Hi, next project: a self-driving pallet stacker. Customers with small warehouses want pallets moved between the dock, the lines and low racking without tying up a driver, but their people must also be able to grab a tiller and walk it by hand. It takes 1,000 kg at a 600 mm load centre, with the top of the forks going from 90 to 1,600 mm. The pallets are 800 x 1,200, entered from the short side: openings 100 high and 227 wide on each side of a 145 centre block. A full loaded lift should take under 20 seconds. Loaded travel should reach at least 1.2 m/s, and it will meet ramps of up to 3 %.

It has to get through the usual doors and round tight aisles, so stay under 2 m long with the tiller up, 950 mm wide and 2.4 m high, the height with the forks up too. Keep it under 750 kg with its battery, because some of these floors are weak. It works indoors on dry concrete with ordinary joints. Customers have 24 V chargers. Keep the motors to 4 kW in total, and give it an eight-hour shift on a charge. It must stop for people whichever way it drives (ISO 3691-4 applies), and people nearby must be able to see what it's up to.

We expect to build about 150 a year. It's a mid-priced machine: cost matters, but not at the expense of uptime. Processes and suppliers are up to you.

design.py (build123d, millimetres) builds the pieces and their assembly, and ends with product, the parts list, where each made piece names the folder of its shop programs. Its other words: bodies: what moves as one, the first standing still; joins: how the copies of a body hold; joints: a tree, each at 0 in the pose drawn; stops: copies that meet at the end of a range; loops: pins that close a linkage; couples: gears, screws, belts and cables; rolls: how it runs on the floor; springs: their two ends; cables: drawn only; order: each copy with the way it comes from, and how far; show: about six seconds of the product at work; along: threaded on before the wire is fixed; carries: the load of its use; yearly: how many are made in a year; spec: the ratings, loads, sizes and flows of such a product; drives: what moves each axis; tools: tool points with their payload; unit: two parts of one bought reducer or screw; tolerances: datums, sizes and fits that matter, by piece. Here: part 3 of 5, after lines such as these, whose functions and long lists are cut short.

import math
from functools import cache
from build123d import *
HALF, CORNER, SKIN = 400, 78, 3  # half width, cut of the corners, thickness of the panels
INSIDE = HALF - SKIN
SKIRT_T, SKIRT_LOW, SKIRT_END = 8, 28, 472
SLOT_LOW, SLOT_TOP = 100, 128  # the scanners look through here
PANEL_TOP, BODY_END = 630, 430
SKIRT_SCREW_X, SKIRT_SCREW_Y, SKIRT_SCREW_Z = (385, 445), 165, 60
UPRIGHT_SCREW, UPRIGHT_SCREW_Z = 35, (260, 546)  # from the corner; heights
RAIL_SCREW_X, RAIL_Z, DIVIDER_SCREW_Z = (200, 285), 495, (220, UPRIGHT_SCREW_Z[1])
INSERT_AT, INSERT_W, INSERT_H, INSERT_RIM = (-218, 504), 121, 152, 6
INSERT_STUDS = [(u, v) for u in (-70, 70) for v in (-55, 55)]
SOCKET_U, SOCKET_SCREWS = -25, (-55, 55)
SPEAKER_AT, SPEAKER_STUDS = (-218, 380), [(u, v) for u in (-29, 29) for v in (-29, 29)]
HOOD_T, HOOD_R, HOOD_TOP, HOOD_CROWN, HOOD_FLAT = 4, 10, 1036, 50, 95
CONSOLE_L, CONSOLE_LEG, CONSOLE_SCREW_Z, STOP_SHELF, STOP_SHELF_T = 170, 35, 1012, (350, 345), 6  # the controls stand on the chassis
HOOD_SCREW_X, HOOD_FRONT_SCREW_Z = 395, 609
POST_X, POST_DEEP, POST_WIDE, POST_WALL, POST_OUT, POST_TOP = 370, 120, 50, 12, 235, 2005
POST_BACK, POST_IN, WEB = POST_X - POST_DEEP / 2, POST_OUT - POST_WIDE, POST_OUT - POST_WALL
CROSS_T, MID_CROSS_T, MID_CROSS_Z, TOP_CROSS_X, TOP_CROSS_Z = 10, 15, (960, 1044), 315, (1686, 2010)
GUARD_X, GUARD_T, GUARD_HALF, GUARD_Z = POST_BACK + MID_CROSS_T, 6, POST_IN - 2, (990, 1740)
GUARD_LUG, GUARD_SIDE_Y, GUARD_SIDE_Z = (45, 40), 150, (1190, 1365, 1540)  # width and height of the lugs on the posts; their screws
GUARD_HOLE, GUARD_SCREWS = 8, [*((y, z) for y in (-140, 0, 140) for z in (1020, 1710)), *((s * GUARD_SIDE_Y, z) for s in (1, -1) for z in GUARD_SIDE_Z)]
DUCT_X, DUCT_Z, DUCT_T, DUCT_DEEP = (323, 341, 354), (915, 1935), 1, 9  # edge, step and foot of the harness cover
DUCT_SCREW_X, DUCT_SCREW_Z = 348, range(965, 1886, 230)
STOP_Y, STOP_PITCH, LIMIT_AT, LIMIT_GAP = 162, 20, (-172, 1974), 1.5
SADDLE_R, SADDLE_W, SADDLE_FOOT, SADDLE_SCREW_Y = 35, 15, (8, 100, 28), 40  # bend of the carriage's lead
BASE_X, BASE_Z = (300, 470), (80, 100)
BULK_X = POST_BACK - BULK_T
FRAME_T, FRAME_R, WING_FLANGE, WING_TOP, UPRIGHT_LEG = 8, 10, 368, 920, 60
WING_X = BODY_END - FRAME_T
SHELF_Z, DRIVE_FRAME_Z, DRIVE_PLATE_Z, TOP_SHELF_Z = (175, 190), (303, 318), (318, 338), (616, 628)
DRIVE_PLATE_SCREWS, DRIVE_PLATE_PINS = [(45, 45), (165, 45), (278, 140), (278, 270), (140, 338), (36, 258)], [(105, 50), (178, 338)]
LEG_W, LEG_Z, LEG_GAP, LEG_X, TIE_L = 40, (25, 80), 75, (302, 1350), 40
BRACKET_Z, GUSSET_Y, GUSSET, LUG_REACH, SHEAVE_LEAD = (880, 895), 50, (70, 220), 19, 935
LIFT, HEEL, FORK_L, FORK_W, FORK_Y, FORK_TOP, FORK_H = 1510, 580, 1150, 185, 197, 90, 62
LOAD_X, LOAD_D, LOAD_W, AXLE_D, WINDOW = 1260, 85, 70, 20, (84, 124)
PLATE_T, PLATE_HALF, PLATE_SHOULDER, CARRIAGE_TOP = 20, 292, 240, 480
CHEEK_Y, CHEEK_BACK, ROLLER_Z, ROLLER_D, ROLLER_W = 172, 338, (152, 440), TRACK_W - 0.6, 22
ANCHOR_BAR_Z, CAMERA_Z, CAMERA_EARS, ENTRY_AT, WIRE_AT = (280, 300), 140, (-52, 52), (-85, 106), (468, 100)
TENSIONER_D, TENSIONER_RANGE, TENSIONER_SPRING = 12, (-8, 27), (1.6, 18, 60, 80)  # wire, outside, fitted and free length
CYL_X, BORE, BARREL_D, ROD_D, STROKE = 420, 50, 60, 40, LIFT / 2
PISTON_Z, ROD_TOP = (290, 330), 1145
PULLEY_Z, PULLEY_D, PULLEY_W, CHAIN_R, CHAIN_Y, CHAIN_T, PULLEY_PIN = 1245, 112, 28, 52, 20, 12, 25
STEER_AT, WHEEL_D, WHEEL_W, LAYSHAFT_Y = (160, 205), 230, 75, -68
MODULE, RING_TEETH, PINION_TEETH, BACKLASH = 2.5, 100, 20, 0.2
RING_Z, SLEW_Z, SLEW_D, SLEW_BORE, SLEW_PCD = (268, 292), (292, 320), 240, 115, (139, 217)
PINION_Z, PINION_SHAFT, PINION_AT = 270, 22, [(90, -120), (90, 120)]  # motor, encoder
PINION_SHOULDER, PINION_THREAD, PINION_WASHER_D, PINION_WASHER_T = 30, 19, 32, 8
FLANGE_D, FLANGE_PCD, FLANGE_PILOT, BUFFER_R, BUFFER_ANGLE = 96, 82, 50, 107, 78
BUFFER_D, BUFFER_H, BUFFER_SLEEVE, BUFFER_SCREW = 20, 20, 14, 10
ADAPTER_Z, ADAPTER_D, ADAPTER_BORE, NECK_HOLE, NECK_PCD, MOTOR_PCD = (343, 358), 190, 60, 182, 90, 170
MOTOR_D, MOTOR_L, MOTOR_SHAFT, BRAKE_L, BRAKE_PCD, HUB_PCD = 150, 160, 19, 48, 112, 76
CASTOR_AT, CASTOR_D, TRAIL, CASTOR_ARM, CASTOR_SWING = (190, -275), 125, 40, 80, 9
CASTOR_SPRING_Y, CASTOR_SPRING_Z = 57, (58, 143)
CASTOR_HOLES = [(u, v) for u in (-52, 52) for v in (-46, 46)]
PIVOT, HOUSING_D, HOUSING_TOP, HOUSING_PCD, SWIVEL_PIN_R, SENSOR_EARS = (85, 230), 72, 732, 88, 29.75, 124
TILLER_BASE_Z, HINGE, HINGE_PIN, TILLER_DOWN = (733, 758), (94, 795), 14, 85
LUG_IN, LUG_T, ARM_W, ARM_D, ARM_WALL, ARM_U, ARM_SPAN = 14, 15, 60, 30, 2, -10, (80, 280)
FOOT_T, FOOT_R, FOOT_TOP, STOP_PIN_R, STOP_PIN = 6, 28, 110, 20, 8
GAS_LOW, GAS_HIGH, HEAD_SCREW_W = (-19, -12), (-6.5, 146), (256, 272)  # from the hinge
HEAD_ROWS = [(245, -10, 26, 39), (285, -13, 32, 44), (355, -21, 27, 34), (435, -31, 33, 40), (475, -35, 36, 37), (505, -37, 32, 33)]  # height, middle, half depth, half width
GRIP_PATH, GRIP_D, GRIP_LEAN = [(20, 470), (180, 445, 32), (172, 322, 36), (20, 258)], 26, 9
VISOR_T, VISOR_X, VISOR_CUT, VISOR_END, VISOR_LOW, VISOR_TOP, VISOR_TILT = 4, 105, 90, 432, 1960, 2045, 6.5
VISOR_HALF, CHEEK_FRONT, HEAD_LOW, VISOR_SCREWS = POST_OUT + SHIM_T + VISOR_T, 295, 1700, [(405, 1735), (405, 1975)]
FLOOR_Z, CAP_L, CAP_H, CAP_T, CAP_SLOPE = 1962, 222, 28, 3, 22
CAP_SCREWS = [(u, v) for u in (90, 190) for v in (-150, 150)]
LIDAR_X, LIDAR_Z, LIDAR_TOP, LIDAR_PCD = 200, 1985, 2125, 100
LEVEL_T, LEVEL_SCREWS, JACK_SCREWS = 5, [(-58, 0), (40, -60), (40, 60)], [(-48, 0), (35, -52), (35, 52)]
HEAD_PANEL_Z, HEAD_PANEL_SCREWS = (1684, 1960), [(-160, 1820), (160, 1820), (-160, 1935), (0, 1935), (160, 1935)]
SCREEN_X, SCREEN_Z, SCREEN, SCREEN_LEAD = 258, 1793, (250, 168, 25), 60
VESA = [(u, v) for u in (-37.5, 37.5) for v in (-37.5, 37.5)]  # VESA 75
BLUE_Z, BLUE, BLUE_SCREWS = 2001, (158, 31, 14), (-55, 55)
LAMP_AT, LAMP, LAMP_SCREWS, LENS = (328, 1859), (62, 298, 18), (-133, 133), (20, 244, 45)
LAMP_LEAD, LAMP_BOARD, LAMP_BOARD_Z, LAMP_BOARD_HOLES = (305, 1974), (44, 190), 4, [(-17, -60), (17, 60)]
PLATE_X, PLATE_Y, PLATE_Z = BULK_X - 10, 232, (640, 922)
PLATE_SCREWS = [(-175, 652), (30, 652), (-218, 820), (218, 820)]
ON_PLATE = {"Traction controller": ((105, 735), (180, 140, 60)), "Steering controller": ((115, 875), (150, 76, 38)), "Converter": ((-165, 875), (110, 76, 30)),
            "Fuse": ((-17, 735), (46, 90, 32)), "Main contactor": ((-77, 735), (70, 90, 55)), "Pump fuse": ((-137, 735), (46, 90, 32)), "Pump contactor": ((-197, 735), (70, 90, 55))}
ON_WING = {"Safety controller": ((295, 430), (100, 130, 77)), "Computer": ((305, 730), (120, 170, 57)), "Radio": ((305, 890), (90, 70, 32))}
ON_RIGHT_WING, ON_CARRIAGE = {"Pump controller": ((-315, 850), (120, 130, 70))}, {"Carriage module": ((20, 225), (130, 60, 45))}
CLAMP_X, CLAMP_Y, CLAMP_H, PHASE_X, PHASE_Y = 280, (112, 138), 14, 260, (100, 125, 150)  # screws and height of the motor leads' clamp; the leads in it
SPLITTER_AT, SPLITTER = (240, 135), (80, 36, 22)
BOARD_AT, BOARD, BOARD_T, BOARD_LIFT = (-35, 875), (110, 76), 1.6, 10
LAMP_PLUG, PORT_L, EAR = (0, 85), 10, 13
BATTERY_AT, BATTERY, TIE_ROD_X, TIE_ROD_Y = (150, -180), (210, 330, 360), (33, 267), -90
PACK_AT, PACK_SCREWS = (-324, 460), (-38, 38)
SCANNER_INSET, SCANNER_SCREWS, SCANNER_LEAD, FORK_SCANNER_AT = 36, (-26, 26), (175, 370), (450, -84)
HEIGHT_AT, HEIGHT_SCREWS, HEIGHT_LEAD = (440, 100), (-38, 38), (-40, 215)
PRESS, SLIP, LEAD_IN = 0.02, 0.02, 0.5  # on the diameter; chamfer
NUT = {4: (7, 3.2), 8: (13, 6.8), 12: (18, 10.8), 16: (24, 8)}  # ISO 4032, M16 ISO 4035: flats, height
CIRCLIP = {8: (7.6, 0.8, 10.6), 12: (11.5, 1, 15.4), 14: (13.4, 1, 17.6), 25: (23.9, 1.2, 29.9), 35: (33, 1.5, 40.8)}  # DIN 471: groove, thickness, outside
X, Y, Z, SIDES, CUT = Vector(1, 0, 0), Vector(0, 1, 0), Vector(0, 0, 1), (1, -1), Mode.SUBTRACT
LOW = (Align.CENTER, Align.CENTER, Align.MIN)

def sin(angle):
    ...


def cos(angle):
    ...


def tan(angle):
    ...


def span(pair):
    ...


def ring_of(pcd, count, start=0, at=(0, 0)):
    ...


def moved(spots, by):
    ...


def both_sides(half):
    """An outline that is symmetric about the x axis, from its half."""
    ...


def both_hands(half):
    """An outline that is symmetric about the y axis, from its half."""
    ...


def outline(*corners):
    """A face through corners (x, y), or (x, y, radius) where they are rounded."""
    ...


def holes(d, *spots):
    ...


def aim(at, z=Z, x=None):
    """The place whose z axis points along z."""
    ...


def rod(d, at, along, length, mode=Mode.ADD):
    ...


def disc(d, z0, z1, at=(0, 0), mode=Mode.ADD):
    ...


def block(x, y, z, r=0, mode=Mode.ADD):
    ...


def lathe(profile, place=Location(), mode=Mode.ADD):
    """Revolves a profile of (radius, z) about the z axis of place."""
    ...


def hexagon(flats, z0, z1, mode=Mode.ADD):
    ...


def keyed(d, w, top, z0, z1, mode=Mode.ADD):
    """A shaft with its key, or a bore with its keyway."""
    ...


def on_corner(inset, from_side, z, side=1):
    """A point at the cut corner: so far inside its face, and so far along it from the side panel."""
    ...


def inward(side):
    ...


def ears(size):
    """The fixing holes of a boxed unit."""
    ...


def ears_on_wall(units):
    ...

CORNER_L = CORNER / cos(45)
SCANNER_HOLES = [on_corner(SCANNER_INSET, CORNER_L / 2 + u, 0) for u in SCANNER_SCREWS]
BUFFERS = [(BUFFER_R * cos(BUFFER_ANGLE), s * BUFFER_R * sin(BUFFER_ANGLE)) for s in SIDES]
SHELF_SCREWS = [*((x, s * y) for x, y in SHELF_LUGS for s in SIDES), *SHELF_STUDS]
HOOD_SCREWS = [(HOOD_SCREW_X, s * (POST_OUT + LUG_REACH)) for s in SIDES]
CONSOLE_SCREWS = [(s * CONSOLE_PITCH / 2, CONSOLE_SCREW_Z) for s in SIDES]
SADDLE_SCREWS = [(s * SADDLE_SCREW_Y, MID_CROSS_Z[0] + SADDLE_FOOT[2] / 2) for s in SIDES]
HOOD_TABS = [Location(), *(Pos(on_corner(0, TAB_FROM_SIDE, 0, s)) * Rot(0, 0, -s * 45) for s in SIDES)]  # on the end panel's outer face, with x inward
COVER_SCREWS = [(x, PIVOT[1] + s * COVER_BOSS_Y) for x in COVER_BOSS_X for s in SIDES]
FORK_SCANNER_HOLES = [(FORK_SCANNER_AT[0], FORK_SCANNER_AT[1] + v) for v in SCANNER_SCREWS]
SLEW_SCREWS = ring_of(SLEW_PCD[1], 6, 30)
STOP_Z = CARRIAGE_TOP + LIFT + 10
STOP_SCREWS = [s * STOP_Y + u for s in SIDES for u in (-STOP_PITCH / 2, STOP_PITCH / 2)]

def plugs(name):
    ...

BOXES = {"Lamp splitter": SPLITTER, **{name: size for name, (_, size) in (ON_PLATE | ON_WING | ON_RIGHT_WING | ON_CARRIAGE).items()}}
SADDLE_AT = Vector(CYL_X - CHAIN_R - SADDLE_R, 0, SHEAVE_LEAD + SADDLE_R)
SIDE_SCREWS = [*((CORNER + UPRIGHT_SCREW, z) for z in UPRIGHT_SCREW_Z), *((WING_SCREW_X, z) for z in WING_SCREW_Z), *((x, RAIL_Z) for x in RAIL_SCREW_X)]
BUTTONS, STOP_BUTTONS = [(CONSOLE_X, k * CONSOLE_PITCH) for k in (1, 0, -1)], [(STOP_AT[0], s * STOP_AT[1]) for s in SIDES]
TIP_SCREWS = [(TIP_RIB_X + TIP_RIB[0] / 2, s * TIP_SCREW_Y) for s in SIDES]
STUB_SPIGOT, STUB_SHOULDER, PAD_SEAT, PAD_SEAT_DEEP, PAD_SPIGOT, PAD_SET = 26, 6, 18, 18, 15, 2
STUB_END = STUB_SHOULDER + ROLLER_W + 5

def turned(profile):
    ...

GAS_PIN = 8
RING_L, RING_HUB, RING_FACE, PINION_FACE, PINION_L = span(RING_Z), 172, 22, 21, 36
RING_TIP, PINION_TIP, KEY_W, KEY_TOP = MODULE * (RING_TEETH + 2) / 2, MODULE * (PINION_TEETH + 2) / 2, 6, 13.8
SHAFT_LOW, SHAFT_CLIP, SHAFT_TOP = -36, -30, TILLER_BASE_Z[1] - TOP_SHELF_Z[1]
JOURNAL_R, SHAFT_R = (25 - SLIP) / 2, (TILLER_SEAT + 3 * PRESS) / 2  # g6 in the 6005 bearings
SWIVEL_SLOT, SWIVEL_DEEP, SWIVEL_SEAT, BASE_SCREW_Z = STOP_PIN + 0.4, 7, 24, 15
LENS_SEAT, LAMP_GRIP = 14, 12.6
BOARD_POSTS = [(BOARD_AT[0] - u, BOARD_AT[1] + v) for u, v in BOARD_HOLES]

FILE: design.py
@cache
def make_nut(m, thin=False):
    flats, high = NUT[m][0], m / 2 if thin else NUT[m][1]
    with BuildPart() as nut:
        hexagon(flats, 0, high)
        disc(m, 0, high, mode=CUT)
    return nut.part


@cache
def make_pin(d, length):
    return turned([(0, 0), (0.4 * d, 0), (d / 2, 0.1 * d), (d / 2, length - 0.1 * d), (0.4 * d, length), (0, length)])


def make_slotted_pin(d, length):
    """ISO 8752, as it sits in its hole."""
    with BuildPart() as pin:
        add(make_pin(d + 2 * PRESS, length))
        disc(d - 3, 0, length, mode=CUT)
        block((0, d), (-0.5, 0.5), (0, length), mode=CUT)
    return pin.part


@cache
def make_sleeve(bore, outside, length):
    return turned([(bore / 2, 0), (outside / 2, 0), (outside / 2, length), (bore / 2, length)])


@cache
def make_circlip(d):
    root, t, outside = CIRCLIP[d]
    with BuildPart() as clip:
        disc(outside, 0, t)
        disc(root, 0, t, mode=CUT)
        block((0, outside), (-d / 16, d / 16), (0, t), mode=CUT)
    return clip.part


def standoff(m, flats, length):
    with BuildPart() as pillar:
        hexagon(flats, 0, length)
        disc(m, -m - 3, 0)
        disc(m, length - 2 * m - 1, length, mode=CUT)
    return pillar.part


def make_board_standoff():
    return standoff(3, 5.5, BOARD_LIFT)


def make_cap_standoff():
    return standoff(4, 7, 30)


def make_steering_buffer():
    """The adapter's lug meets it from the side, and presses it against its steel sleeve."""
    return turned([(BUFFER_SLEEVE / 2, 1), (BUFFER_D / 2, 1), (BUFFER_D / 2, BUFFER_H - 1), (BUFFER_SLEEVE / 2, BUFFER_H - 1)])


def make_buffer_sleeve():
    return make_sleeve(BUFFER_SCREW + 0.4, BUFFER_SLEEVE, BUFFER_H)


def make_lead_clamp():
    with BuildPart() as clamp:
        block((PHASE_X - 10, CLAMP_X + 7), (PHASE_Y[0] - 10, PHASE_Y[-1] + 10), (0, CLAMP_H), 4)
        for y in PHASE_Y:
            disc(8.2, 0, CLAMP_H, (PHASE_X, y), CUT)
        for y in CLAMP_Y:
            disc(5.5, 0, CLAMP_H, (CLAMP_X, y), CUT)
    return clamp.part


# ---------------------------------------------------------------- bought: wheels
LOAD_SEAT = LOAD_W / 2 - 14


def make_load_roller():
    r, w, seat = LOAD_D / 2, LOAD_W / 2, (47 - PRESS) / 2  # for sealed bearings 6204-2RS
    return turned([(seat, -w), (r, -w, 4), (r, w, 4), (seat, w), (seat, LOAD_SEAT), (20, LOAD_SEAT), (20, -LOAD_SEAT), (seat, -LOAD_SEAT)])


CASTOR_TOP = SHELF_Z[0]


def make_castor_plate():
    with BuildPart() as plate:
        block((-65, 65), (-58, 58), (CASTOR_TOP - 8, CASTOR_TOP), 10)
        disc(84, CASTOR_TOP - 20, CASTOR_TOP - 8)
        disc(24, CASTOR_TOP - 32, CASTOR_TOP - 20)
        disc(36, CASTOR_TOP - 38, CASTOR_TOP - 32)
        for at in CASTOR_HOLES:
            disc(8, CASTOR_TOP - 8, CASTOR_TOP, at, CUT)
    return plate.part


CASTOR_PIVOT, SPRING_LOW = (TRAIL - CASTOR_ARM, CASTOR_D / 2), CASTOR_SPRING_Z[0]
CASTOR_SPRINGS, BUMP_D, BUMP_H = [(TRAIL, s * CASTOR_SPRING_Y) for s in SIDES], 22, 8


def make_castor_fork():
    """The arm's tail meets the cross bar when the wheel hangs, and the spigots in the springs meet when it is pushed up."""
    top, (x, axle) = CASTOR_TOP - 20.1, CASTOR_PIVOT
    bump = axle + (CASTOR_ARM + BUMP_D / 2) * sin(CASTOR_SWING) + (SPRING_LOW + BUMP_H - axle) * cos(CASTOR_SWING)
    with BuildPart() as fork:
        with BuildSketch(Plane.XZ):
            add(outline((-45, top), (x - 24, axle + 34, 10), (x - 24, axle - 18, 15), (x + 20, axle - 18, 15), (12, top - 20, 20), (12, top)))
        extrude(amount=45, both=True)
        block((-80, 80), (-37.2, 37.2), (0, top), mode=CUT)
        extrude(Pos(0, 0, CASTOR_SPRING_Z[1]) * outline(*both_sides([(-45, 45), (12, 45), (TRAIL - 20, CASTOR_SPRING_Y + 20, 10), (TRAIL + 20, CASTOR_SPRING_Y + 20, 16)])), top - CASTOR_SPRING_Z[1])
        disc(24.1, top - 12, top, mode=CUT)
        block((x - 22, x - 12), (-40, 40), (axle + 14, axle + 24))
        rod(16, (x, -47, axle), Y, 94)
        for at in CASTOR_SPRINGS:
            disc(BUMP_D, bump, CASTOR_SPRING_Z[1], at)
    return fork.part


def make_castor_arm():
    x, axle = CASTOR_PIVOT
    with BuildPart() as arm:
        with BuildSketch(Plane.XZ):
            add(outline((x - 22, axle + 14), (x - 22, axle - 14, 8), (TRAIL + 20, axle - 14, 8), (TRAIL + 20, axle + 14, 8)))
            holes(16.06, CASTOR_PIVOT)
        extrude(amount=37, both=True)
        block((-80, 80), (-28, 28), (0, CASTOR_TOP), mode=CUT)
        rod(20, (TRAIL, -37, axle), Y, 74)
        for _, y in CASTOR_SPRINGS:
            block((TRAIL - 20, TRAIL + 20), (y - 21, y + 21), (SPRING_LOW - 8, SPRING_LOW), 1)
            disc(BUMP_D, SPRING_LOW, SPRING_LOW + BUMP_H, (TRAIL, y))
    return arm.part


def make_castor_wheel():
    return turned([(10.03, -27.8), (22, -27.8), (24, -12), (46, -12), (48, -25), (52, -25), (52, 25), (48, 25), (46, 12), (24, 12), (22, 27.8), (10.03, 27.8)])


def make_castor_tyre():
    return turned([(52, -25), (CASTOR_D / 2, -25, 5), (CASTOR_D / 2, 25, 5), (52, 25)])


def make_drive_wheel():
    w = WHEEL_W / 2
    with BuildPart() as wheel:
        lathe([(25.03, -5), (84, -5, 6), (84, -w), (95, -w), (95, w), (84, w), (84, 7, 6), (25.03, 7)])
        for at in ring_of(HUB_PCD, 5):
            disc(11, -5, 7, at, CUT)
    return wheel.part


def make_drive_tyre():
    return turned([(95, -WHEEL_W / 2), (WHEEL_D / 2, -WHEEL_W / 2, 8), (WHEEL_D / 2, WHEEL_W / 2, 8), (95, WHEEL_W / 2)])


# ---------------------------------------------------------------- bought: drive unit
AXLE_Z, GEAR_CASE_Z, HELICAL_Z = WHEEL_D / 2, WHEEL_D + 3, (238, 251)
MOTOR_Z = ADAPTER_Z[1]
BRAKE_Z, ENCODER_Z = MOTOR_Z + MOTOR_L, MOTOR_Z + MOTOR_L + BRAKE_L


def make_gearbox_housing():
    with BuildPart() as housing:
        with BuildSketch(Plane.XZ.offset(WHEEL_W / 2 + 4.5)):
            add(outline(*both_hands([(60, AXLE_Z - 60, 59), (60, AXLE_Z + 10, 40), (40, AXLE_Z + 75, 40), (40, GEAR_CASE_Z)])))
        extrude(amount=58)
        disc(164, GEAR_CASE_Z, RING_Z[0])
        disc(124, GEAR_CASE_Z, RING_Z[0] - 4, (0, LAYSHAFT_Y))
        disc(SLEW_BORE - 0.06, RING_Z[0], ADAPTER_Z[0])
        disc(ADAPTER_BORE - SLIP, ADAPTER_Z[0], ADAPTER_Z[0] + 6)
        rod(108, (0, -94, AXLE_Z), Y, 46, CUT)
        rod(40.1, (0, -48, AXLE_Z), Y, 6, CUT)
        disc(25.1, AXLE_Z + 40, HELICAL_Z[0], (0, LAYSHAFT_Y), CUT)
        disc(115, HELICAL_Z[0] - 0.1, HELICAL_Z[1] + 1, (0, LAYSHAFT_Y), CUT)
        disc(32.1, HELICAL_Z[0] - 0.1, MOTOR_Z, mode=CUT)
        disc(52.1, SLEW_Z[0] - 0.1, SLEW_Z[0] + 15.1, mode=CUT)
        for at in ring_of(SLEW_PCD[0], 8, 22.5):
            disc(8, RING_Z[0] - 14, RING_Z[0], at, CUT)
        for at in ring_of(NECK_PCD, 6):
            disc(6, ADAPTER_Z[0] - 18, ADAPTER_Z[0], at, CUT)
    return housing.part


def make_gearbox_input():
    with BuildPart() as shaft:
        disc(23, HELICAL_Z[0], HELICAL_Z[1] + 2)
        disc(32, HELICAL_Z[1] + 2, MOTOR_Z - 6)
        disc(52, SLEW_Z[0], SLEW_Z[0] + 15)  # bearing
        keyed(MOTOR_SHAFT + SLIP, 6, 12.3, MOTOR_Z - 42, MOTOR_Z, CUT)
    return shaft.part


def make_gearbox_layshaft():
    """Helical wheel above, bevel pinion below."""
    return turned([(0, AXLE_Z + 33), (6, AXLE_Z + 33), (9.3, AXLE_Z + 53), (12.5, AXLE_Z + 55), (12.5, HELICAL_Z[0]), (56, HELICAL_Z[0]), (56, HELICAL_Z[1]), (0, HELICAL_Z[1])])


def make_gearbox_output():
    """Crown wheel, shaft and wheel hub, along the wheel's axis."""
    with BuildPart() as shaft:
        lathe([(0, -61), (33, -61), (52, -58), (52, -48.1), (20, -48.1), (20, -41.9), (28, -41.9), (28, -20), (50, -20), (50, -5), (25, -5), (25, 7), (0, 7)])
        for at in ring_of(HUB_PCD, 5):
            disc(10, -20, -5, at, CUT)
    return shaft.part


def make_traction_motor_stator():
    with BuildPart() as stator:
        lathe([(10, -5), ((ADAPTER_BORE - SLIP) / 2, -5), ((ADAPTER_BORE - SLIP) / 2, 0), (ADAPTER_D / 2, 0), (ADAPTER_D / 2, 10), (MOTOR_D / 2, 10), (MOTOR_D / 2, MOTOR_L), (9.55, MOTOR_L), (9.55, MOTOR_L - 18), (45.4, MOTOR_L - 18), (45.4, 16), (9.55, 16), (9.55, 0), (10, 0)])
        block((-35, 35), (-MOTOR_D / 2 - 26, -60), (70, 130), 5)  # terminal box
        plugs("Traction motor stator")
        for at in ring_of(MOTOR_PCD, 4, 45):
            disc(9, 0, 10, at, CUT)
        for at in ring_of(BRAKE_PCD, 3, 90):
            disc(6, MOTOR_L - 15, MOTOR_L, at, CUT)
    return stator.part


def make_traction_motor_rotor():
    with BuildPart() as rotor:
        disc(MOTOR_SHAFT, -40, MOTOR_L + 24)
        disc(90, 16.1, MOTOR_L - 18.1)
        block((0, 12), (-3, 3), (-38, -8))
        block((0, 12), (-3, 3), (MOTOR_L + 2, MOTOR_L + 20))
        disc(12, MOTOR_L + 24, MOTOR_L + BRAKE_L + 20)
    return rotor.part


def make_brake():
    with BuildPart() as brake:
        lathe([(48, 0), (64, 0), (64, BRAKE_L), (12, BRAKE_L), (12, 26), (18, 26), (18, 9.2), (48, 9.2)])
        for at in ring_of(BRAKE_PCD, 3, 90):
            disc(6.4, 0, BRAKE_L, at, CUT)
        for at in ring_of(68, 2):
            disc(4, BRAKE_L - 10, BRAKE_L, at, CUT)
        plugs("Brake")
    return brake.part


def make_brake_disc():
    with BuildPart() as rotor:
        disc(94, 0.1, 9.1)
        disc(34, 9.1, 20)
        keyed(MOTOR_SHAFT, 6, 12.3, 0, 20, CUT)
    return rotor.part


HUB_SCREW_Z = 7


def make_encoder_hub(shaft, outside, length):
    with BuildPart() as hub:
        disc(outside, 0, length)
        disc(shaft + SLIP, 0, length, mode=CUT)
        rod(3, (0, 0, HUB_SCREW_Z), Y, outside / 2, CUT)
    return hub.part


def make_traction_encoder():
    with BuildPart() as case:
        disc(58, 0, 26)
        block((-39, 39), (-8, 8), (0, 2), 4)
        disc(20.1, 0, 22, mode=CUT)
        rod(4, (0, 0, HUB_SCREW_Z), Y, 30, CUT)  # for the set screw's key
        plugs("Traction encoder")
        for at in ring_of(68, 2):
            disc(4.5, 0, 2, at, CUT)
    return case.part


def slewing_track(side):
    r, h, middle = sum(SLEW_PCD) / 4 + side * 0.03, 8, span(SLEW_Z) / 2
    return [(r, 0), (r, middle - h), (r + h, middle), (r, middle + h), (r, span(SLEW_Z))]


def make_slewing_outer_ring():
    with BuildPart() as ring:
        lathe([*slewing_track(1), (SLEW_D / 2, span(SLEW_Z)), (SLEW_D / 2, 0)])
        for at in SLEW_SCREWS:
            disc(8, 0, span(SLEW_Z), at, CUT)
    return ring.part


def make_slewing_inner_ring():
    with BuildPart() as ring:
        lathe([*slewing_track(-1), (SLEW_BORE / 2, span(SLEW_Z)), (SLEW_BORE / 2, 0)])
        for at in ring_of(SLEW_PCD[0], 8, 22.5):
            disc(9, 0, span(SLEW_Z), at, CUT)
            disc(14, span(SLEW_Z) - 8.6, span(SLEW_Z), at, CUT)
    return ring.part


def flanged_case(name, rows):
    """Its output bearing stands in a neck that reaches through the drive plate, down to the pinion's hub."""
    neck, pilot, hole = PINION_Z + PINION_L + 1 - DRIVE_PLATE_Z[1], (FLANGE_PILOT - SLIP) / 2, PINION_SHOULDER / 2 + 0.03
    with BuildPart() as case:
        lathe([(hole, neck), (pilot - 1, neck), (pilot, neck + 1), (pilot, 0), (FLANGE_D / 2, 0), (FLANGE_D / 2, 10), *rows, (0, rows[-1][1]), (0, 30.1), (hole, 30.1)])
        for at in ring_of(FLANGE_PCD, 4, 45):
            disc(6.6, 0, 10, at, CUT)
        plugs(name)
    return case.part


def make_steering_motor():
    return flanged_case("Steering motor", [(33, 10), (33, 85), (34.5, 85), (34.5, 175), (28, 178), (28, 200)])


def make_steering_encoder():
    return flanged_case("Steering encoder", [(29, 10), (29, 62), (26, 65)])


OUTPUT_END = PINION_Z - DRIVE_PLATE_Z[1] + 1  # 1 short of the pinion's face


def make_keyed_output():
    shoulder = OUTPUT_END + PINION_L - 1
    with BuildPart() as shaft:
        disc(PINION_SHAFT, OUTPUT_END, shoulder)
        disc(PINION_SHOULDER, shoulder, 30)
        block((0, KEY_TOP - 0.3), ((SLIP - KEY_W) / 2, (KEY_W - SLIP) / 2), (OUTPUT_END + 2, shoulder - 2))
        disc(8, OUTPUT_END, OUTPUT_END + PINION_THREAD, mode=CUT)  # centre hole DIN 332 DS M8
    return shaft.part


# ---------------------------------------------------------------- bought: hydraulics
def make_breather():
    with BuildPart() as breather:
        disc(5, -5, 0)
        hexagon(8, 0, 4)
        disc(2.5, -5, 4, mode=CUT)
    return breather.part


def make_burst_valve():
    with BuildPart() as valve:
        disc(16, -12, 0.5)
        hexagon(22, 0.5, 18)
        plugs("Burst valve")
        disc(6, -12, 30, mode=CUT)
    return valve.part


def make_chain_anchor():
    with BuildPart() as anchor:
        disc(12, -38, 18)
        block((-CHAIN_T / 2 - 1, CHAIN_T / 2 + 1), (-10, 10), (18, 50), 2)
        for y in (-5, 5):
            block((-10, 10), (y - 2, y + 2), (32, 50), mode=CUT)
        rod(5, (0, -10, 42), Y, 20)
    return anchor.part


PACK_D, PACK_OUT, PACK_EARS = 112, 58, [(-44, 10), (44, 10)]


def pack_flange(side):
    """Motor and tank are screwed to the manifold by such a flange."""
    block((-52, 52), sorted((side * 30, side * 36)), (2, 23 if side < 0 else 40))
    for u, w in PACK_EARS:
        rod(6.6, (u, side * 30, w), side * Y, 6, CUT)


def make_pump_manifold():
    """On the wall at z = 0, with y up."""
    with BuildPart() as manifold:
        block((-52, 52), (-30, 30), (0, 100))
        rod(30, (36, 0, 100), Z, 19)  # lowering valve
        plugs("Pump manifold")
        rod(16, (-33, 0, 100), Z, 12)  # relief valve
        for u in PACK_SCREWS:
            disc(10, 0, 20, (u, 0), CUT)
        for side in SIDES:
            for u, w in PACK_EARS:
                rod(6, (u, side * 30, w), -side * Y, 14, CUT)
    return manifold.part


def make_pump_motor():
    with BuildPart() as motor:
        lathe([(0, 30), (PACK_D / 2, 30), (PACK_D / 2, 235, 10), (0, 235)], aim((0, 0, PACK_OUT), Y))
        pack_flange(1)
        plugs("Pump motor")
    return motor.part


TANK_U, TANK_OUT, TANK_H, TANK_WALL, FILLER_AT = (-79, 61), (20, 152), 232, 3, (-60, 122)


def make_oil_tank():
    """3.7 l inside and filled with 3.0, of which the ram takes 1.5; its filler cap is a breather."""
    top, (u, w) = -30, FILLER_AT
    with BuildPart() as tank:
        for wall, mode in ((0, Mode.ADD), (TANK_WALL, CUT)):
            with BuildSketch(Plane.XZ.offset(wall - top)):
                with Locations((sum(TANK_U) / 2, sum(TANK_OUT) / 2)):
                    RectangleRounded(span(TANK_U) - 2 * wall, span(TANK_OUT) - 2 * wall, 16 - wall)
            extrude(amount=TANK_H - 2 * wall, mode=mode)
        pack_flange(-1)
        rod(24, (u, top, w), Y, 10)
        rod(32, (u, top + 10, w), Y, 14)
        rod(18, (u, top - TANK_WALL, w), Y, 22, CUT)
        rod(3, (u, top, w), Y, 24, CUT)
    return tank.part


# ---------------------------------------------------------------- bought: tiller
GAS_L = math.dist(GAS_LOW, GAS_HIGH)


def make_gas_spring_rod():
    with BuildPart() as piston:
        disc(8, 5, 105)
        rod(13, (0, 0.2 - LUG_IN, 0), Y, 2 * LUG_IN - 0.4)
        rod(6.1, (0, -LUG_IN, 0), Y, 2 * LUG_IN, CUT)
    return piston.part


def make_gas_spring_tube():
    with BuildPart() as tube:
        lathe([(4.03, GAS_L - 97), (9, GAS_L - 97), (9, GAS_L - 14), (4, GAS_L - 11), (4, GAS_L - 4), (0, GAS_L - 4), (0, GAS_L - 18), (4.03, GAS_L - 18)])
        rod(15, (0, -5, GAS_L), Y, 10)
        rod(GAS_PIN + 0.1, (0, -5, GAS_L), Y, 10, CUT)
    return tube.part


HEAD_TOP, HEAD_U = HEAD_ROWS[-1][:2]
HEAD_SCREW_U, HEAD_WELL_Y = ARM_U - ARM_D / 2 - 3, 17

def grip_point(y, w):
    return Vector(ARM_U - 2 - (w - GRIP_PATH[-1][1]) * tan(GRIP_LEAN), y, w)


def make_tiller_head():
    """About the hinge: a moulded body between two loop grips."""
    with BuildPart() as grip:
        with BuildLine() as path:
            FilletPolyline(*(grip_point(*p[:2]) for p in GRIP_PATH), radius=[p[2] for p in GRIP_PATH[1:-1]])
        with BuildSketch(Plane(path.line @ 0, z_dir=path.line % 0)):
            Circle(GRIP_D / 2)
        sweep(path=path.line)
        root, bend = grip_point(*GRIP_PATH[-1]), grip_point(*GRIP_PATH[-2][:2])
        lathe([(0, 12), (21, 12), (GRIP_D / 2 - 1, 115), (0, 115)], aim(root, bend - root, x=(bend - root).cross(Z)))
    with BuildPart() as head:
        for w, u, deep, wide in HEAD_ROWS:
            with BuildSketch(Plane.XY.offset(w)):
                with Locations((u, 0)):
                    RectangleRounded(2 * deep, 2 * wide, 12)
        loft()
        add(grip.part)
        add(grip.part.mirror(Plane.XZ))
        with BuildSketch(Plane.YZ.offset(-14)):  # lift and lower rockers
            add(outline(*both_hands([(30, 398), (56, 410, 2), (30, 424)])))
        extrude(amount=-20)
        block((ARM_U - ARM_D / 2 - 0.2, ARM_U + ARM_D / 2 + 0.2), (-ARM_W / 2 - 0.2, ARM_W / 2 + 0.2), (0, ARM_SPAN[1]), 3, CUT)
        block((ARM_U - 11, ARM_U + 8), (-26, 26), (ARM_SPAN[1], ARM_SPAN[1] + 25), 3, CUT)
        plugs("Tiller head")
        for w, u, deep, _ in HEAD_ROWS[2::2]:  # wells of the screws that close its shells
            for side in SIDES:
                rod(7, (u - deep - 2, side * HEAD_WELL_Y, w), X, 8, CUT)
        for w in HEAD_SCREW_W:
            rod(6, (ARM_U, 0, w), X, 24, CUT)
            rod(6.6, (ARM_U, 0, w), -X, 20, CUT)
            rod(11, (HEAD_SCREW_U, 0, w), -X, 30, CUT)
    return head.part


def make_reversing_pad():
    with BuildPart() as pad:
        block((-30, 30), (-31, 31), (0, 20), 12)
        fillet(pad.edges().group_by(Axis.Z)[-1], 8)
    return pad.part


def make_throttle_paddle():
    """Turns about the top of a grip; z runs along the grip."""
    with BuildPart() as paddle:
        with BuildSketch():
            add(outline((-27, -20, 10), (40, -14, 8), (36, 26, 8), (-22, 26, 10)))
            holes(GRIP_D + 5, (0, 0))
        extrude(amount=9)
    return paddle.part


def make_tiller_sensor():
    with BuildPart() as case:
        disc(56, -16, 0)
        block((-7, 7), (-SENSOR_EARS / 2 - 7, SENSOR_EARS / 2 + 7), (-8, 0), 4)
        disc(32.1, -16, 0, mode=CUT)
        rod(4, (0, 0, span(TOP_SHELF_Z) + SHAFT_CLIP + HUB_SCREW_Z), -X, 30, CUT)  # for the set screw's key
        plugs("Tiller sensor")
        for at in ring_of(SENSOR_EARS, 2, 90):
            disc(4, -8, 0, at, CUT)
    return case.part


# ---------------------------------------------------------------- bought: sensors and electrics
def make_scanner():
    """Hangs under z = 0 and looks along x; the window is the cone at the bottom."""
    body = SHELF_Z[0] - SLOT_TOP
    with BuildPart() as scanner:
        block((-32, 30), (-40, 40), (-body, 0), 12)
        lathe([(0, -body), (31, -body), (27, SLOT_LOW + 2 - SHELF_Z[0]), (0, SLOT_LOW + 2 - SHELF_Z[0])])
        for v in SCANNER_SCREWS:
            disc(5, -13, 0, (0, v), CUT)
        plugs("Safety scanner")
    return scanner.part


LIDAR_BASE = 76


def make_lidar_base():
    with BuildPart() as base:
        block((-46, 46), (-46, 46), (0, 60), 12)
        disc(92, 60, LIDAR_BASE)
        plugs("Lidar base")
        for at in ring_of(LIDAR_PCD, 4, 45):
            disc(5, 0, 10, at, CUT)
    return base.part


def make_lidar_window():
    return turned([(0, LIDAR_BASE), (32, LIDAR_BASE), (32, LIDAR_TOP - LIDAR_Z - 14), (0, LIDAR_TOP - LIDAR_Z - 14)])


def make_lidar_cap():
    top = LIDAR_TOP - LIDAR_Z
    return turned([(0, top - 14), (46, top - 14), (46, top - 8, 4), (26, top, 20), (0, top)])


def make_screen():
    """Its back lies on z = 0."""
    w, h, deep = SCREEN
    with BuildPart() as case:
        block((-w / 2, w / 2), (-h / 2, h / 2), (0, deep), 6)
        block((11 - w / 2, w / 2 - 11), (11 - h / 2, h / 2 - 11), (deep - 2, deep), mode=CUT)
        for at in VESA:
            disc(4, 0, 8, at, CUT)
        plugs("Screen")
    return case.part


def make_grommet():
    return turned([(4, -2), (6.8, -2), (7.8, 0), (7, 0), (7, SKIN), (9.5, SKIN), (9.5, SKIN + 2), (4, SKIN + 2)])


def make_harness_bush(hole):
    r = hole / 2
    return turned([(r - 3, -10), (r + 0.2, -10), (r + 0.2, 0), (r + 2, 0), (r + 2, 2), (r - 3, 2)])


def make_cable_gland():
    with BuildPart() as gland:
        disc(12, -8, 0)
        hexagon(15, 0, 5)
        lathe([(0, 5), (7, 5), (7, 19, 4), (0, 19)])
        disc(5.2, -8, 19, mode=CUT)
    return gland.part


def make_cable_bush():
    return turned([(3.4, -VISOR_T), (4.3, -VISOR_T), (4.3, 0), (4.7, 0), (4.7, 0.8), (3.4, 0.8)])


def make_screen_glass():
    with BuildPart() as glass:
        Box(SCREEN[0] - 25, SCREEN[1] - 25, 1.5, align=LOW)
    return glass.part


def make_blue_lamp():
    with BuildPart() as lamp:
        block((-BLUE[0] / 2, BLUE[0] / 2), (-BLUE[1] / 2, BLUE[1] / 2), (0, BLUE[2]), 5)
        fillet(lamp.edges().group_by(Axis.Z)[-1], 3)
        for u in BLUE_SCREWS:
            disc(5, 0, 10, (u, 0), CUT)
        plugs("Blue lamp")
    return lamp.part


def make_button_body(kind="Button"):
    with BuildPart() as body:
        lathe([(0, -42), (10, -42), (10, -16), (11, -16), (11, 0), (14.75, 0), (14.75, 5), (13.5, 6), (0, 6)])
        plugs(kind)
    return body.part


def make_button_nut():
    return make_sleeve(22, 29, 6)


def make_button_head(d, high):
    return turned([(0, 6), (9, 6), (9, 9), (d / 2, 9), (d / 2, high, 4), (0, high)])


def make_key():
    with BuildPart() as key:
        disc(17, 6, 16)
        block((-1.2, 1.2), (-4, 4), (16, 28))
        rod(24, (-2.5, 0, 38), X, 5)
    return key.part


def make_gauge_face():
    return turned([(0, 6), (12, 6), (12, 7.5), (0, 7.5)])


def make_boxed_unit(name):
    """A controller, contactor or fuse holder on its foot plate."""
    w, h, deep = BOXES[name]
    with BuildPart() as unit:
        block((-w / 2, w / 2), (-h / 2, h / 2), (0, 3), 3)
        block((EAR - w / 2, w / 2 - EAR), (-h / 2, h / 2), (3, deep), 2)
        plugs(name)
        for at in ears(BOXES[name]):
            disc(5.5, 0, 3, at, CUT)
    return unit.part


def make_battery():
    w, l, h = BATTERY
    with BuildPart() as pack:
        block((-w / 2, w / 2), (-l / 2, l / 2), (0, h), 8)
        block((-20, 90), (-32, 62), (h, h + 22), 3)  # disconnect plug
        block((-w / 2, 25 - w / 2), (-55, 55), (100, 135), 3, CUT)  # grip to draw it out by
        for side in SIDES:  # handles, which take a hoist's hooks
            with BuildSketch(Plane.XZ.offset(side * (l / 2 - 25))):
                add(outline((-60, h), (60, h), (60, h + 42, 18), (-60, h + 42, 18)))
                add(outline((-50, h), (50, h), (50, h + 32, 8), (-50, h + 32, 8)), mode=CUT)
            extrude(amount=5, both=True)
        plugs("Battery")
    return pack.part


def make_charging_socket():
    with BuildPart() as socket:
        block((-21, 21), (-61, 61), (-3, 0), 5)
        block((-16, 16), (-40, 40), (-22, 6), 3)
        for v in (-20, 20):
            disc(14, -12, 6, (0, v), CUT)
        for v in SOCKET_SCREWS:
            disc(3.2, -3, 0, (0, v), CUT)
        plugs("Charging socket")
    return socket.part


def make_speaker():
    with BuildPart() as speaker:
        block((-35, 35), (-35, 35), (0, 3), 6)
        lathe([(0, 3), (32, 3), (20, 18), (20, 30), (0, 30)])
        lathe([(0, 0), (30, 0), (10, 12), (0, 12)], mode=CUT)
        for at in SPEAKER_STUDS:
            disc(4.6, 0, 3, at, CUT)
        plugs("Speaker")
    return speaker.part


def make_height_encoder():
    with BuildPart() as encoder:
        block((-25, 25), (-45, 45), (0, 3), 4)
        block((-40, 38), (-30, 30), (3, 70), 6)
        disc(14, 70, 82, (WIRE_AT[0] - HEIGHT_AT[0], 0))
        for v in HEIGHT_SCREWS:
            disc(5.5, 0, 3, (0, v), CUT)
        plugs("Height encoder")
    return encoder.part


def make_pallet_camera():
    with BuildPart() as camera:
        block((-60, 60), (-18, 18), (0, 3), 4)
        block((-44, 44), (-18, 18), (3, 45), 4)
        for u in (-20, 20):
            disc(18, -10, 0, (u, 0))
        for u in CAMERA_EARS:
            disc(5.5, 0, 3, (u, 0), CUT)
        plugs("Pallet camera")
    return camera.part


def make_barrel_sensor(d, length):
    """A threaded sensor whose collar bears on z = 0."""
    with BuildPart() as sensor:
        disc(d, -length, 0)
        hexagon(d + 5, 0, 4)
        disc(d - 1, 4, 14)
        plugs("Barrel sensor")
    return sensor.part


LIMIT_L = CHEEK_BACK - LIMIT_GAP - TOP_CROSS_X


def make_limit_switch():
    """Threaded all along: it is screwed in until its face stands LIMIT_GAP from the cheek, and locked by a nut."""
    with BuildPart() as switch:
        disc(12, -LIMIT_L, 10)
        disc(10.5, 10, 14)
        plugs("Barrel sensor")
    return switch.part


# ---------------------------------------------------------------- places
def on_wall(x, y, z):
    """On a wall that faces the drive end: z points out of the wall, y up."""
    return aim((x, y, z), -X, -Y)


def standing(spots, z, along=Z, frame=Location()):
    return [frame * aim((*at, z), along) for at in spots]


def wall_screws(x, spots, along=-X):
    return [aim((x, y, z), along) for y, z in spots]


def pinion_place(at):
    """Turned so that its teeth stand in the ring gear's gaps."""
    toward = math.degrees(math.atan2(at[1], at[0]))
    turn = toward + 180 + toward % (360 / RING_TEETH) * RING_TEETH / PINION_TEETH - 180 / PINION_TEETH
    return Pos(STEER_AT[0] + at[0], STEER_AT[1] + at[1], 0) * Rot(0, 0, math.remainder(turn, 360 / PINION_TEETH))


HERE = [Location()]
UNIT, CASTOR, SWIVEL, ARM = Pos(*STEER_AT), Pos(*CASTOR_AT), Pos(*PIVOT), Pos(HINGE[0], PIVOT[1], HINGE[1])
WHEEL, CASTOR_WHEEL = UNIT * aim((0, 0, AXLE_Z), Y), CASTOR * aim((TRAIL, 0, CASTOR_D / 2), Y)
CASTOR_HINGE = CASTOR * aim((CASTOR_PIVOT[0], 0, CASTOR_PIVOT[1]), -Y)
FORKS = [Pos(HEEL, s * FORK_Y, FORK_TOP) for s in SIDES]
TENSIONER_PLACE = Pos(CYL_X + CHAIN_R, 0, ANCHOR_BAR_Z[0] - TENSIONER_SPRING[2])
PINIONS, FLANGES = [pinion_place(at) for at in PINION_AT], [UNIT * Pos(*at, DRIVE_PLATE_Z[1]) for at in PINION_AT]
STUBS = [aim((POST_X, s * (CHEEK_Y + PLATE_T / 2), z), s * Y) for s in SIDES for z in ROLLER_Z]
LOAD_ROLLERS = [aim((LOAD_X, s * FORK_Y, LOAD_D / 2), Y) for s in SIDES]
LEG_YS = [s * FORK_Y + u * (LEG_GAP + LEG_W) / 2 for s in SIDES for u in SIDES]
PULLEYS = [aim((CYL_X, y, PULLEY_Z), Y) for y in (CHAIN_Y, -CHAIN_Y, 0)]
PORT_WAY = Vector(-cos(45), -sin(45), 0)
ANCHORS = [Pos(CYL_X + u * CHAIN_R, s * CHAIN_Y, z) for u, z in ((-1, BRACKET_Z[1]), (1, ANCHOR_BAR_Z[1])) for s in SIDES]
GAS = ARM * aim((GAS_LOW[0], 0, GAS_LOW[1]), (GAS_HIGH[0] - GAS_LOW[0], 0, GAS_HIGH[1] - GAS_LOW[1]), Vector(GAS_HIGH[1] - GAS_LOW[1], 0, GAS_LOW[0] - GAS_HIGH[0]))
ROOF = Pos(VISOR_X, 0, VISOR_TOP) * Rot(0, VISOR_TILT, 0)
LIDAR, SPLITTER_PLACE = Pos(LIDAR_X, 0, LIDAR_Z), aim((*SPLITTER_AT, FLOOR_Z + VISOR_T), Z, -Y)
LAMPS = [aim((LAMP_AT[0], s * VISOR_HALF, LAMP_AT[1]), s * Y, -s * X) for s in SIDES]
SCANNERS = [*(aim(on_corner(SCANNER_INSET, CORNER_L / 2, SHELF_Z[0], s), Z, -inward(s)) for s in SIDES), aim((*FORK_SCANNER_AT, BASE_Z[1]), -Z, X)]
INSERT, SCREEN_BACK, BOARD_PLACE = on_wall(0, *INSERT_AT), on_wall(SCREEN_X + SCREEN[2], 0, SCREEN_Z), on_wall(PLATE_X - BOARD_LIFT, *BOARD_AT)
PANEL_STUDS = [*moved(INSERT_STUDS, INSERT_AT), *moved(SPEAKER_STUDS, SPEAKER_AT)]
ON_CONSOLE, ON_STOP_SHELF = standing(BUTTONS, HOOD_TOP), standing(STOP_BUTTONS, HOOD_TOP - HOOD_T)
PINION_WASHERS = [p * aim((0, 0, PINION_Z), -Z) for p in PINIONS]
STEERING_STOPS = standing(BUFFERS, DRIVE_PLATE_Z[1], Z, UNIT)
BATTERY_TOP = SHELF_Z[1] + BATTERY[2]
FOOT_HALF = ARM_W / 2 + FOOT_T

# Screws: standard, thread, length, places. The places' z axes point out of the work.
# Every metal thread, the piston's stud and the gland among them, is set with medium-strength thread lock.
# Only the screws through polycarbonate or ABS have a dry nylon patch instead, as liquid thread lock can crack these plastics.
SCREWS = {
    "Skirt screw": ("ISO10642", 8, 25, [*wall_screws(SKIN - SKIRT_T, [(s * SKIRT_SCREW_Y, SKIRT_SCREW_Z) for s in SIDES]), *(aim((x, s * (INSIDE + SKIRT_T), SKIRT_SCREW_Z), s * Y) for s in SIDES for x in SKIRT_SCREW_X)]),
    "End panel screw": ("ISO7380", 6, 12, [*wall_screws(0, [(0, z) for z in DIVIDER_SCREW_Z]), *(aim(on_corner(0, UPRIGHT_SCREW, z, s), -inward(s)) for s in SIDES for z in UPRIGHT_SCREW_Z)]),
    "Side panel screw": ("ISO7380", 6, 12, [aim((x, s * HALF, z), s * Y) for s in SIDES for x, z in SIDE_SCREWS]),
    "Hood screw": ("ISO7380", 6, 12, standing(HOOD_SCREWS, HOOD_TOP + 1.6)),
    "Hood front screw": ("ISO7380", 6, 10, [p * aim((0, 0, HOOD_FRONT_SCREW_Z), -X) for p in HOOD_TABS]),
    "Console screw": ("ISO4762", 6, 16, wall_screws(POST_BACK - HOOD_T, CONSOLE_SCREWS)),
    "Saddle screw": ("ISO4762", 5, 20, wall_screws(GUARD_X + SADDLE_FOOT[0], SADDLE_SCREWS, X)),
    "Drive plate screw": ("ISO4762", 10, 35, standing(DRIVE_PLATE_SCREWS, DRIVE_PLATE_Z[1])),
    "Tip screw": ("ISO10642", 5, 16, [p for fork in FORKS for p in standing(TIP_SCREWS, 0, Z, fork)]),
    "Shelf screw": ("ISO4762", 6, 20, standing(SHELF_SCREWS, TOP_SHELF_Z[1])),
    "Cover screw": ("TAPPING", 4.2, 25, standing(COVER_SCREWS, TOP_SHELF_Z[0], -Z)),
    "Lead clamp screw": ("ISO4762", 5, 25, standing([(CLAMP_X, y) for y in CLAMP_Y], TOP_SHELF_Z[1] + CLAMP_H)),
    "Guard screw": ("ISO7380", 6, 16, wall_screws(GUARD_X + GUARD_T + 1.6, GUARD_SCREWS, X)),
    "Harness cover screw": ("ISO7380", 4, 6, [aim((DUCT_SCREW_X, s * (WEB - DUCT_T), z), -s * Y) for s in SIDES for z in DUCT_SCREW_Z]),
    "Pad screw": ("ISO4026", 16, 60, [p * aim((0, 0, STUB_END + PAD_SET - PAD_SPIGOT - 60), -Z) for p in STUBS]),
    "Splitter screw": ("ISO4762", 4, 8, standing(ears(SPLITTER), 3, Z, SPLITTER_PLACE)),
    "Axle set screw": ("ISO4026", 8, 16, standing([(LOAD_X, y) for y in LEG_YS], LOAD_D / 2 + AXLE_D / 2 + 16)),
    "Castor screw": ("ISO10642", 8, 25, standing(CASTOR_HOLES, SHELF_Z[1], Z, CASTOR)),
    "Slewing screw": ("ISO10642", 8, 40, standing(SLEW_SCREWS, DRIVE_PLATE_Z[1], Z, UNIT)),
    "Buffer screw": ("ISO4762", BUFFER_SCREW, 35, standing(BUFFERS, DRIVE_PLATE_Z[1] + BUFFER_H, Z, UNIT)),
    "Ring gear screw": ("ISO4762", 8, 55, standing(ring_of(SLEW_PCD[0], 8, 22.5), SLEW_Z[1] - 8.6, Z, UNIT)),
    "Wheel screw": ("ISO4762", 10, 25, standing(ring_of(HUB_PCD, 5), 7, Z, WHEEL)),
    "Adapter screw": ("ISO10642", 6, 30, standing(ring_of(NECK_PCD, 6), ADAPTER_Z[1], Z, UNIT)),
    "Motor screw": ("ISO4762", 8, 20, standing(ring_of(MOTOR_PCD, 4, 45), MOTOR_Z + 10, Z, UNIT)),
    "Brake screw": ("ISO4762", 6, 60, standing(ring_of(BRAKE_PCD, 3, 90), ENCODER_Z, Z, UNIT)),
    "Encoder screw": ("ISO4762", 4, 10, standing(ring_of(68, 2), ENCODER_Z + 2, Z, UNIT)),
    "Flange screw": ("ISO4762", 6, 20, [p for f in FLANGES for p in standing(ring_of(FLANGE_PCD, 4, 45), 10, Z, f)]),
    "Pinion screw": ("ISO4762", 8, 25, [p * Pos(0, 0, PINION_WASHER_T) for p in PINION_WASHERS]),
    "Cylinder screw": ("ISO4762", 12, 35, standing([(CYL_X, 0)], BASE_Z[0], -Z)),
    "Crosshead screw": ("ISO4762", 16, 40, standing([(CYL_X, 0)], ROD_TOP + 20)),
    "Top stop screw": ("ISO4762", 8, 50, wall_screws(TOP_CROSS_X + CROSS_T + 40, [(y, STOP_Z) for y in STOP_SCREWS], X)),
    "Pump screw": ("ISO4762", 10, 25, wall_screws(BODY_END, [(PACK_AT[0] + v, PACK_AT[1]) for v in PACK_SCREWS], X)),
    "Power unit screw": ("ISO4762", 6, 16, [on_wall(WING_X, *PACK_AT) * aim((u, s * 36, w), s * Y) for s in SIDES for u, w in PACK_EARS]),
    "Controller plate screw": ("ISO4762", 6, 16, wall_screws(PLATE_X, PLATE_SCREWS)),
    "Controller screw": ("ISO4762", 5, 12, wall_screws(PLATE_X - 3, ears_on_wall(ON_PLATE))),
    "Computer screw": ("ISO4762", 5, 10, wall_screws(WING_X - 3, ears_on_wall(ON_WING | ON_RIGHT_WING))),
    "Board screw": ("ISO4762", 3, 6, wall_screws(PLATE_X - BOARD_LIFT - BOARD_T, BOARD_POSTS)),
    "Scanner screw": ("ISO10642", 5, 25, standing([(p.X, s * p.Y) for s in SIDES for p in SCANNER_HOLES], SHELF_Z[1])),
    "Fork scanner screw": ("ISO10642", 5, 30, standing(FORK_SCANNER_HOLES, BASE_Z[0], -Z)),
    "Height encoder screw": ("ISO4762", 5, 12, standing([(HEIGHT_AT[0], HEIGHT_AT[1] + v) for v in HEIGHT_SCREWS], BASE_Z[1] + 3)),
    "Camera screw": ("ISO4762", 5, 12, wall_screws(HEEL - PLATE_T - 3, [(y, CAMERA_Z) for y in CAMERA_EARS])),
    "Module screw": ("ISO4762", 5, 12, wall_screws(HEEL - PLATE_T - 3, ears_on_wall(ON_CARRIAGE))),
    "Wire screw": ("ISO4762", 5, 12, standing([WIRE_AT], ANCHOR_BAR_Z[0], -Z)),
    "Tie rod": ("ROD", 8, 390, standing([(x, TIE_ROD_Y) for x in TIE_ROD_X], SHELF_Z[0] + 393)),
    "Housing screw": ("ISO4762", 8, 20, standing(ring_of(HOUSING_PCD, 4, 45), TOP_SHELF_Z[1] + 10, Z, SWIVEL)),
    "Sensor screw": ("ISO4762", 4, 20, standing(ring_of(SENSOR_EARS, 2, 90), TOP_SHELF_Z[1], Z, SWIVEL)),
    "Hub set screw": ("ISO4026", 3, 3, [UNIT * aim((0, 6 + 3, ENCODER_Z + HUB_SCREW_Z), Y), SWIVEL * aim((-JOURNAL_R - 3, 0, TOP_SHELF_Z[1] + SHAFT_CLIP + HUB_SCREW_Z), -X)]),
    "Base set screw": ("ISO4026", 8, 16, [SWIVEL * aim((31, 0, TILLER_BASE_Z[0] + BASE_SCREW_Z), X)]),
    "Tiller head screw": ("ISO4762", 6, 40, [ARM * aim((HEAD_SCREW_U, 0, w), -X) for w in HEAD_SCREW_W]),
    "Visor screw": ("ISO7380", 8, 16, [aim((x, s * VISOR_HALF, z), s * Y) for s in SIDES for x, z in VISOR_SCREWS]),
    "Levelling screw": ("ISO4762", 5, 30, standing(LEVEL_SCREWS, FLOOR_Z - LIDAR_Z, -Z, LIDAR)),
    "Jack screw": ("ISO4026", 5, 25, standing(JACK_SCREWS, -LEVEL_T - 25, -Z, LIDAR)),
    "Lidar screw": ("ISO4762", 5, 12, standing(ring_of(LIDAR_PCD, 4, 45), -LEVEL_T, -Z, LIDAR)),
    "Cap screw": ("ISO7380", 4, 10, standing(CAP_SCREWS, CAP_H + 1, Z, ROOF)),
    "Head panel screw": ("ISO7380", 5, 10, wall_screws(TOP_CROSS_X - SKIN, HEAD_PANEL_SCREWS)),
    "Screen screw": ("ISO4762", 4, 10, wall_screws(SCREEN_X + SCREEN[2] + SKIN, moved(VESA, (0, SCREEN_Z)), X)),
    "Blue lamp screw": ("ISO4762", 5, 16, wall_screws(VISOR_X + VISOR_T, [(y, BLUE_Z) for y in BLUE_SCREWS], X)),
    "Signal lamp screw": ("ISO4762", 3, 16, [p for lamp in LAMPS for p in standing([(0, v) for v in LAMP_SCREWS], LAMP_GRIP, Z, lamp)]),
    "Lamp board screw": ("TAPPING", 2.9, 9.5, [p for lamp in LAMPS for p in standing(LAMP_BOARD_HOLES, LAMP_BOARD_Z, -Z, lamp)]),
    "Socket screw": ("TAPPING", 2.9, 9.5, standing([(SOCKET_U, v) for v in SOCKET_SCREWS], -19, -Z, INSERT)),
}

PLACES = {
    **{name: screw[3] for name, screw in SCREWS.items()},
    # chassis
    "Base plate": [Pos(0, 0, BASE_Z[0])], "Leg bar": [Pos(LEG_X[0], y, LEG_Z[0]) for y in LEG_YS],
    "Leg tie": [Pos(LEG_X[1] - TIE_L / 2, s * FORK_Y, LEG_Z[0]) for s in SIDES],
    "Skirt block": [Pos(sum(SKIRT_SCREW_X) / 2, s * (INSIDE - 10), SKIRT_SCREW_Z) for s in SIDES],
    "Skirt bar": [Pos(SKIN, 0, SKIRT_SCREW_Z)], "Panel rail": [Pos(0, s * (INSIDE - FRAME_T / 2), RAIL_Z) for s in SIDES],
    "Left post": [Pos(POST_X, POST_OUT, BASE_Z[1]) * Rot(0, 0, 180)], "Right post": [Pos(POST_X, -POST_OUT, BASE_Z[1])],
    "Bulkhead": [Pos(BULK_X, 0, BASE_Z[1])], "Divider": HERE, "Left wing": HERE, "Right wing": HERE,
    "Drive frame": [Pos(0, 0, DRIVE_FRAME_Z[0])], "Drive plate": [Pos(0, 0, DRIVE_PLATE_Z[0])], "Drive plate pin": standing(DRIVE_PLATE_PINS, DRIVE_PLATE_Z[1], -Z),
    "Battery shelf": [Pos(0, 0, SHELF_Z[0])], "Scanner shelf": [Pos(0, 0, SHELF_Z[0])], "Top shelf": [Pos(0, 0, TOP_SHELF_Z[0])],
    "Corner upright": [Pos(0, 0, sum(UPRIGHT_SCREW_Z) / 2) * Rot(turn, 0, 0) for turn in (0, 180)],
    "Fixing lug": [Pos(*at, TOP_SHELF_Z[0] - FRAME_T) * Rot(0, 0, turn) for at, turn in zip(SHELF_SCREWS, (90, 90, 180, 0))],
    "Stop shelf": [Pos(0, 0, HOOD_TOP - HOOD_T - STOP_SHELF_T / 2) * Rot(turn, 0, 0) for turn in (0, 180)], "Console": [Pos(POST_BACK, 0, HOOD_TOP) * Rot(0, 180, 0)], "Lead saddle": [Pos(SADDLE_AT)],
    "Cylinder bracket": [Pos(CYL_X, 0, BRACKET_Z[0])], "Middle crossmember": [Pos(POST_BACK, 0, MID_CROSS_Z[0])], "Top crossmember": [Pos(TOP_CROSS_X, 0, 0)],
    "Bracket gusset": [Pos(POST_BACK, s * GUSSET_Y, BRACKET_Z[0]) for s in SIDES],
    "Top stop": [Pos(TOP_CROSS_X + CROSS_T, s * STOP_Y, STOP_Z) for s in SIDES], "Harness cover": [Pos(0, s * WEB, sum(DUCT_Z) / 2) * Rot(turn, 0, 0) for s, turn in zip(SIDES, (0, 180))],
    "Guard lug": [Pos(TOP_CROSS_X, s * POST_IN, z) * Rot(turn, 0, 0) for s, turn in zip(SIDES, (0, 180)) for z in GUARD_SIDE_Z],
    "Mast guard": [Pos(GUARD_X, 0, 0)], "Guard washer": wall_screws(GUARD_X + GUARD_T, GUARD_SCREWS, X),
    # covers
    "Skirt": HERE, "End panel": HERE, "Side panel": [Pos(0, s * (HALF - SKIN / 2), 0) for s in SIDES], "Hood": HERE, "Tiller cover": HERE, "Socket insert": [INSERT],
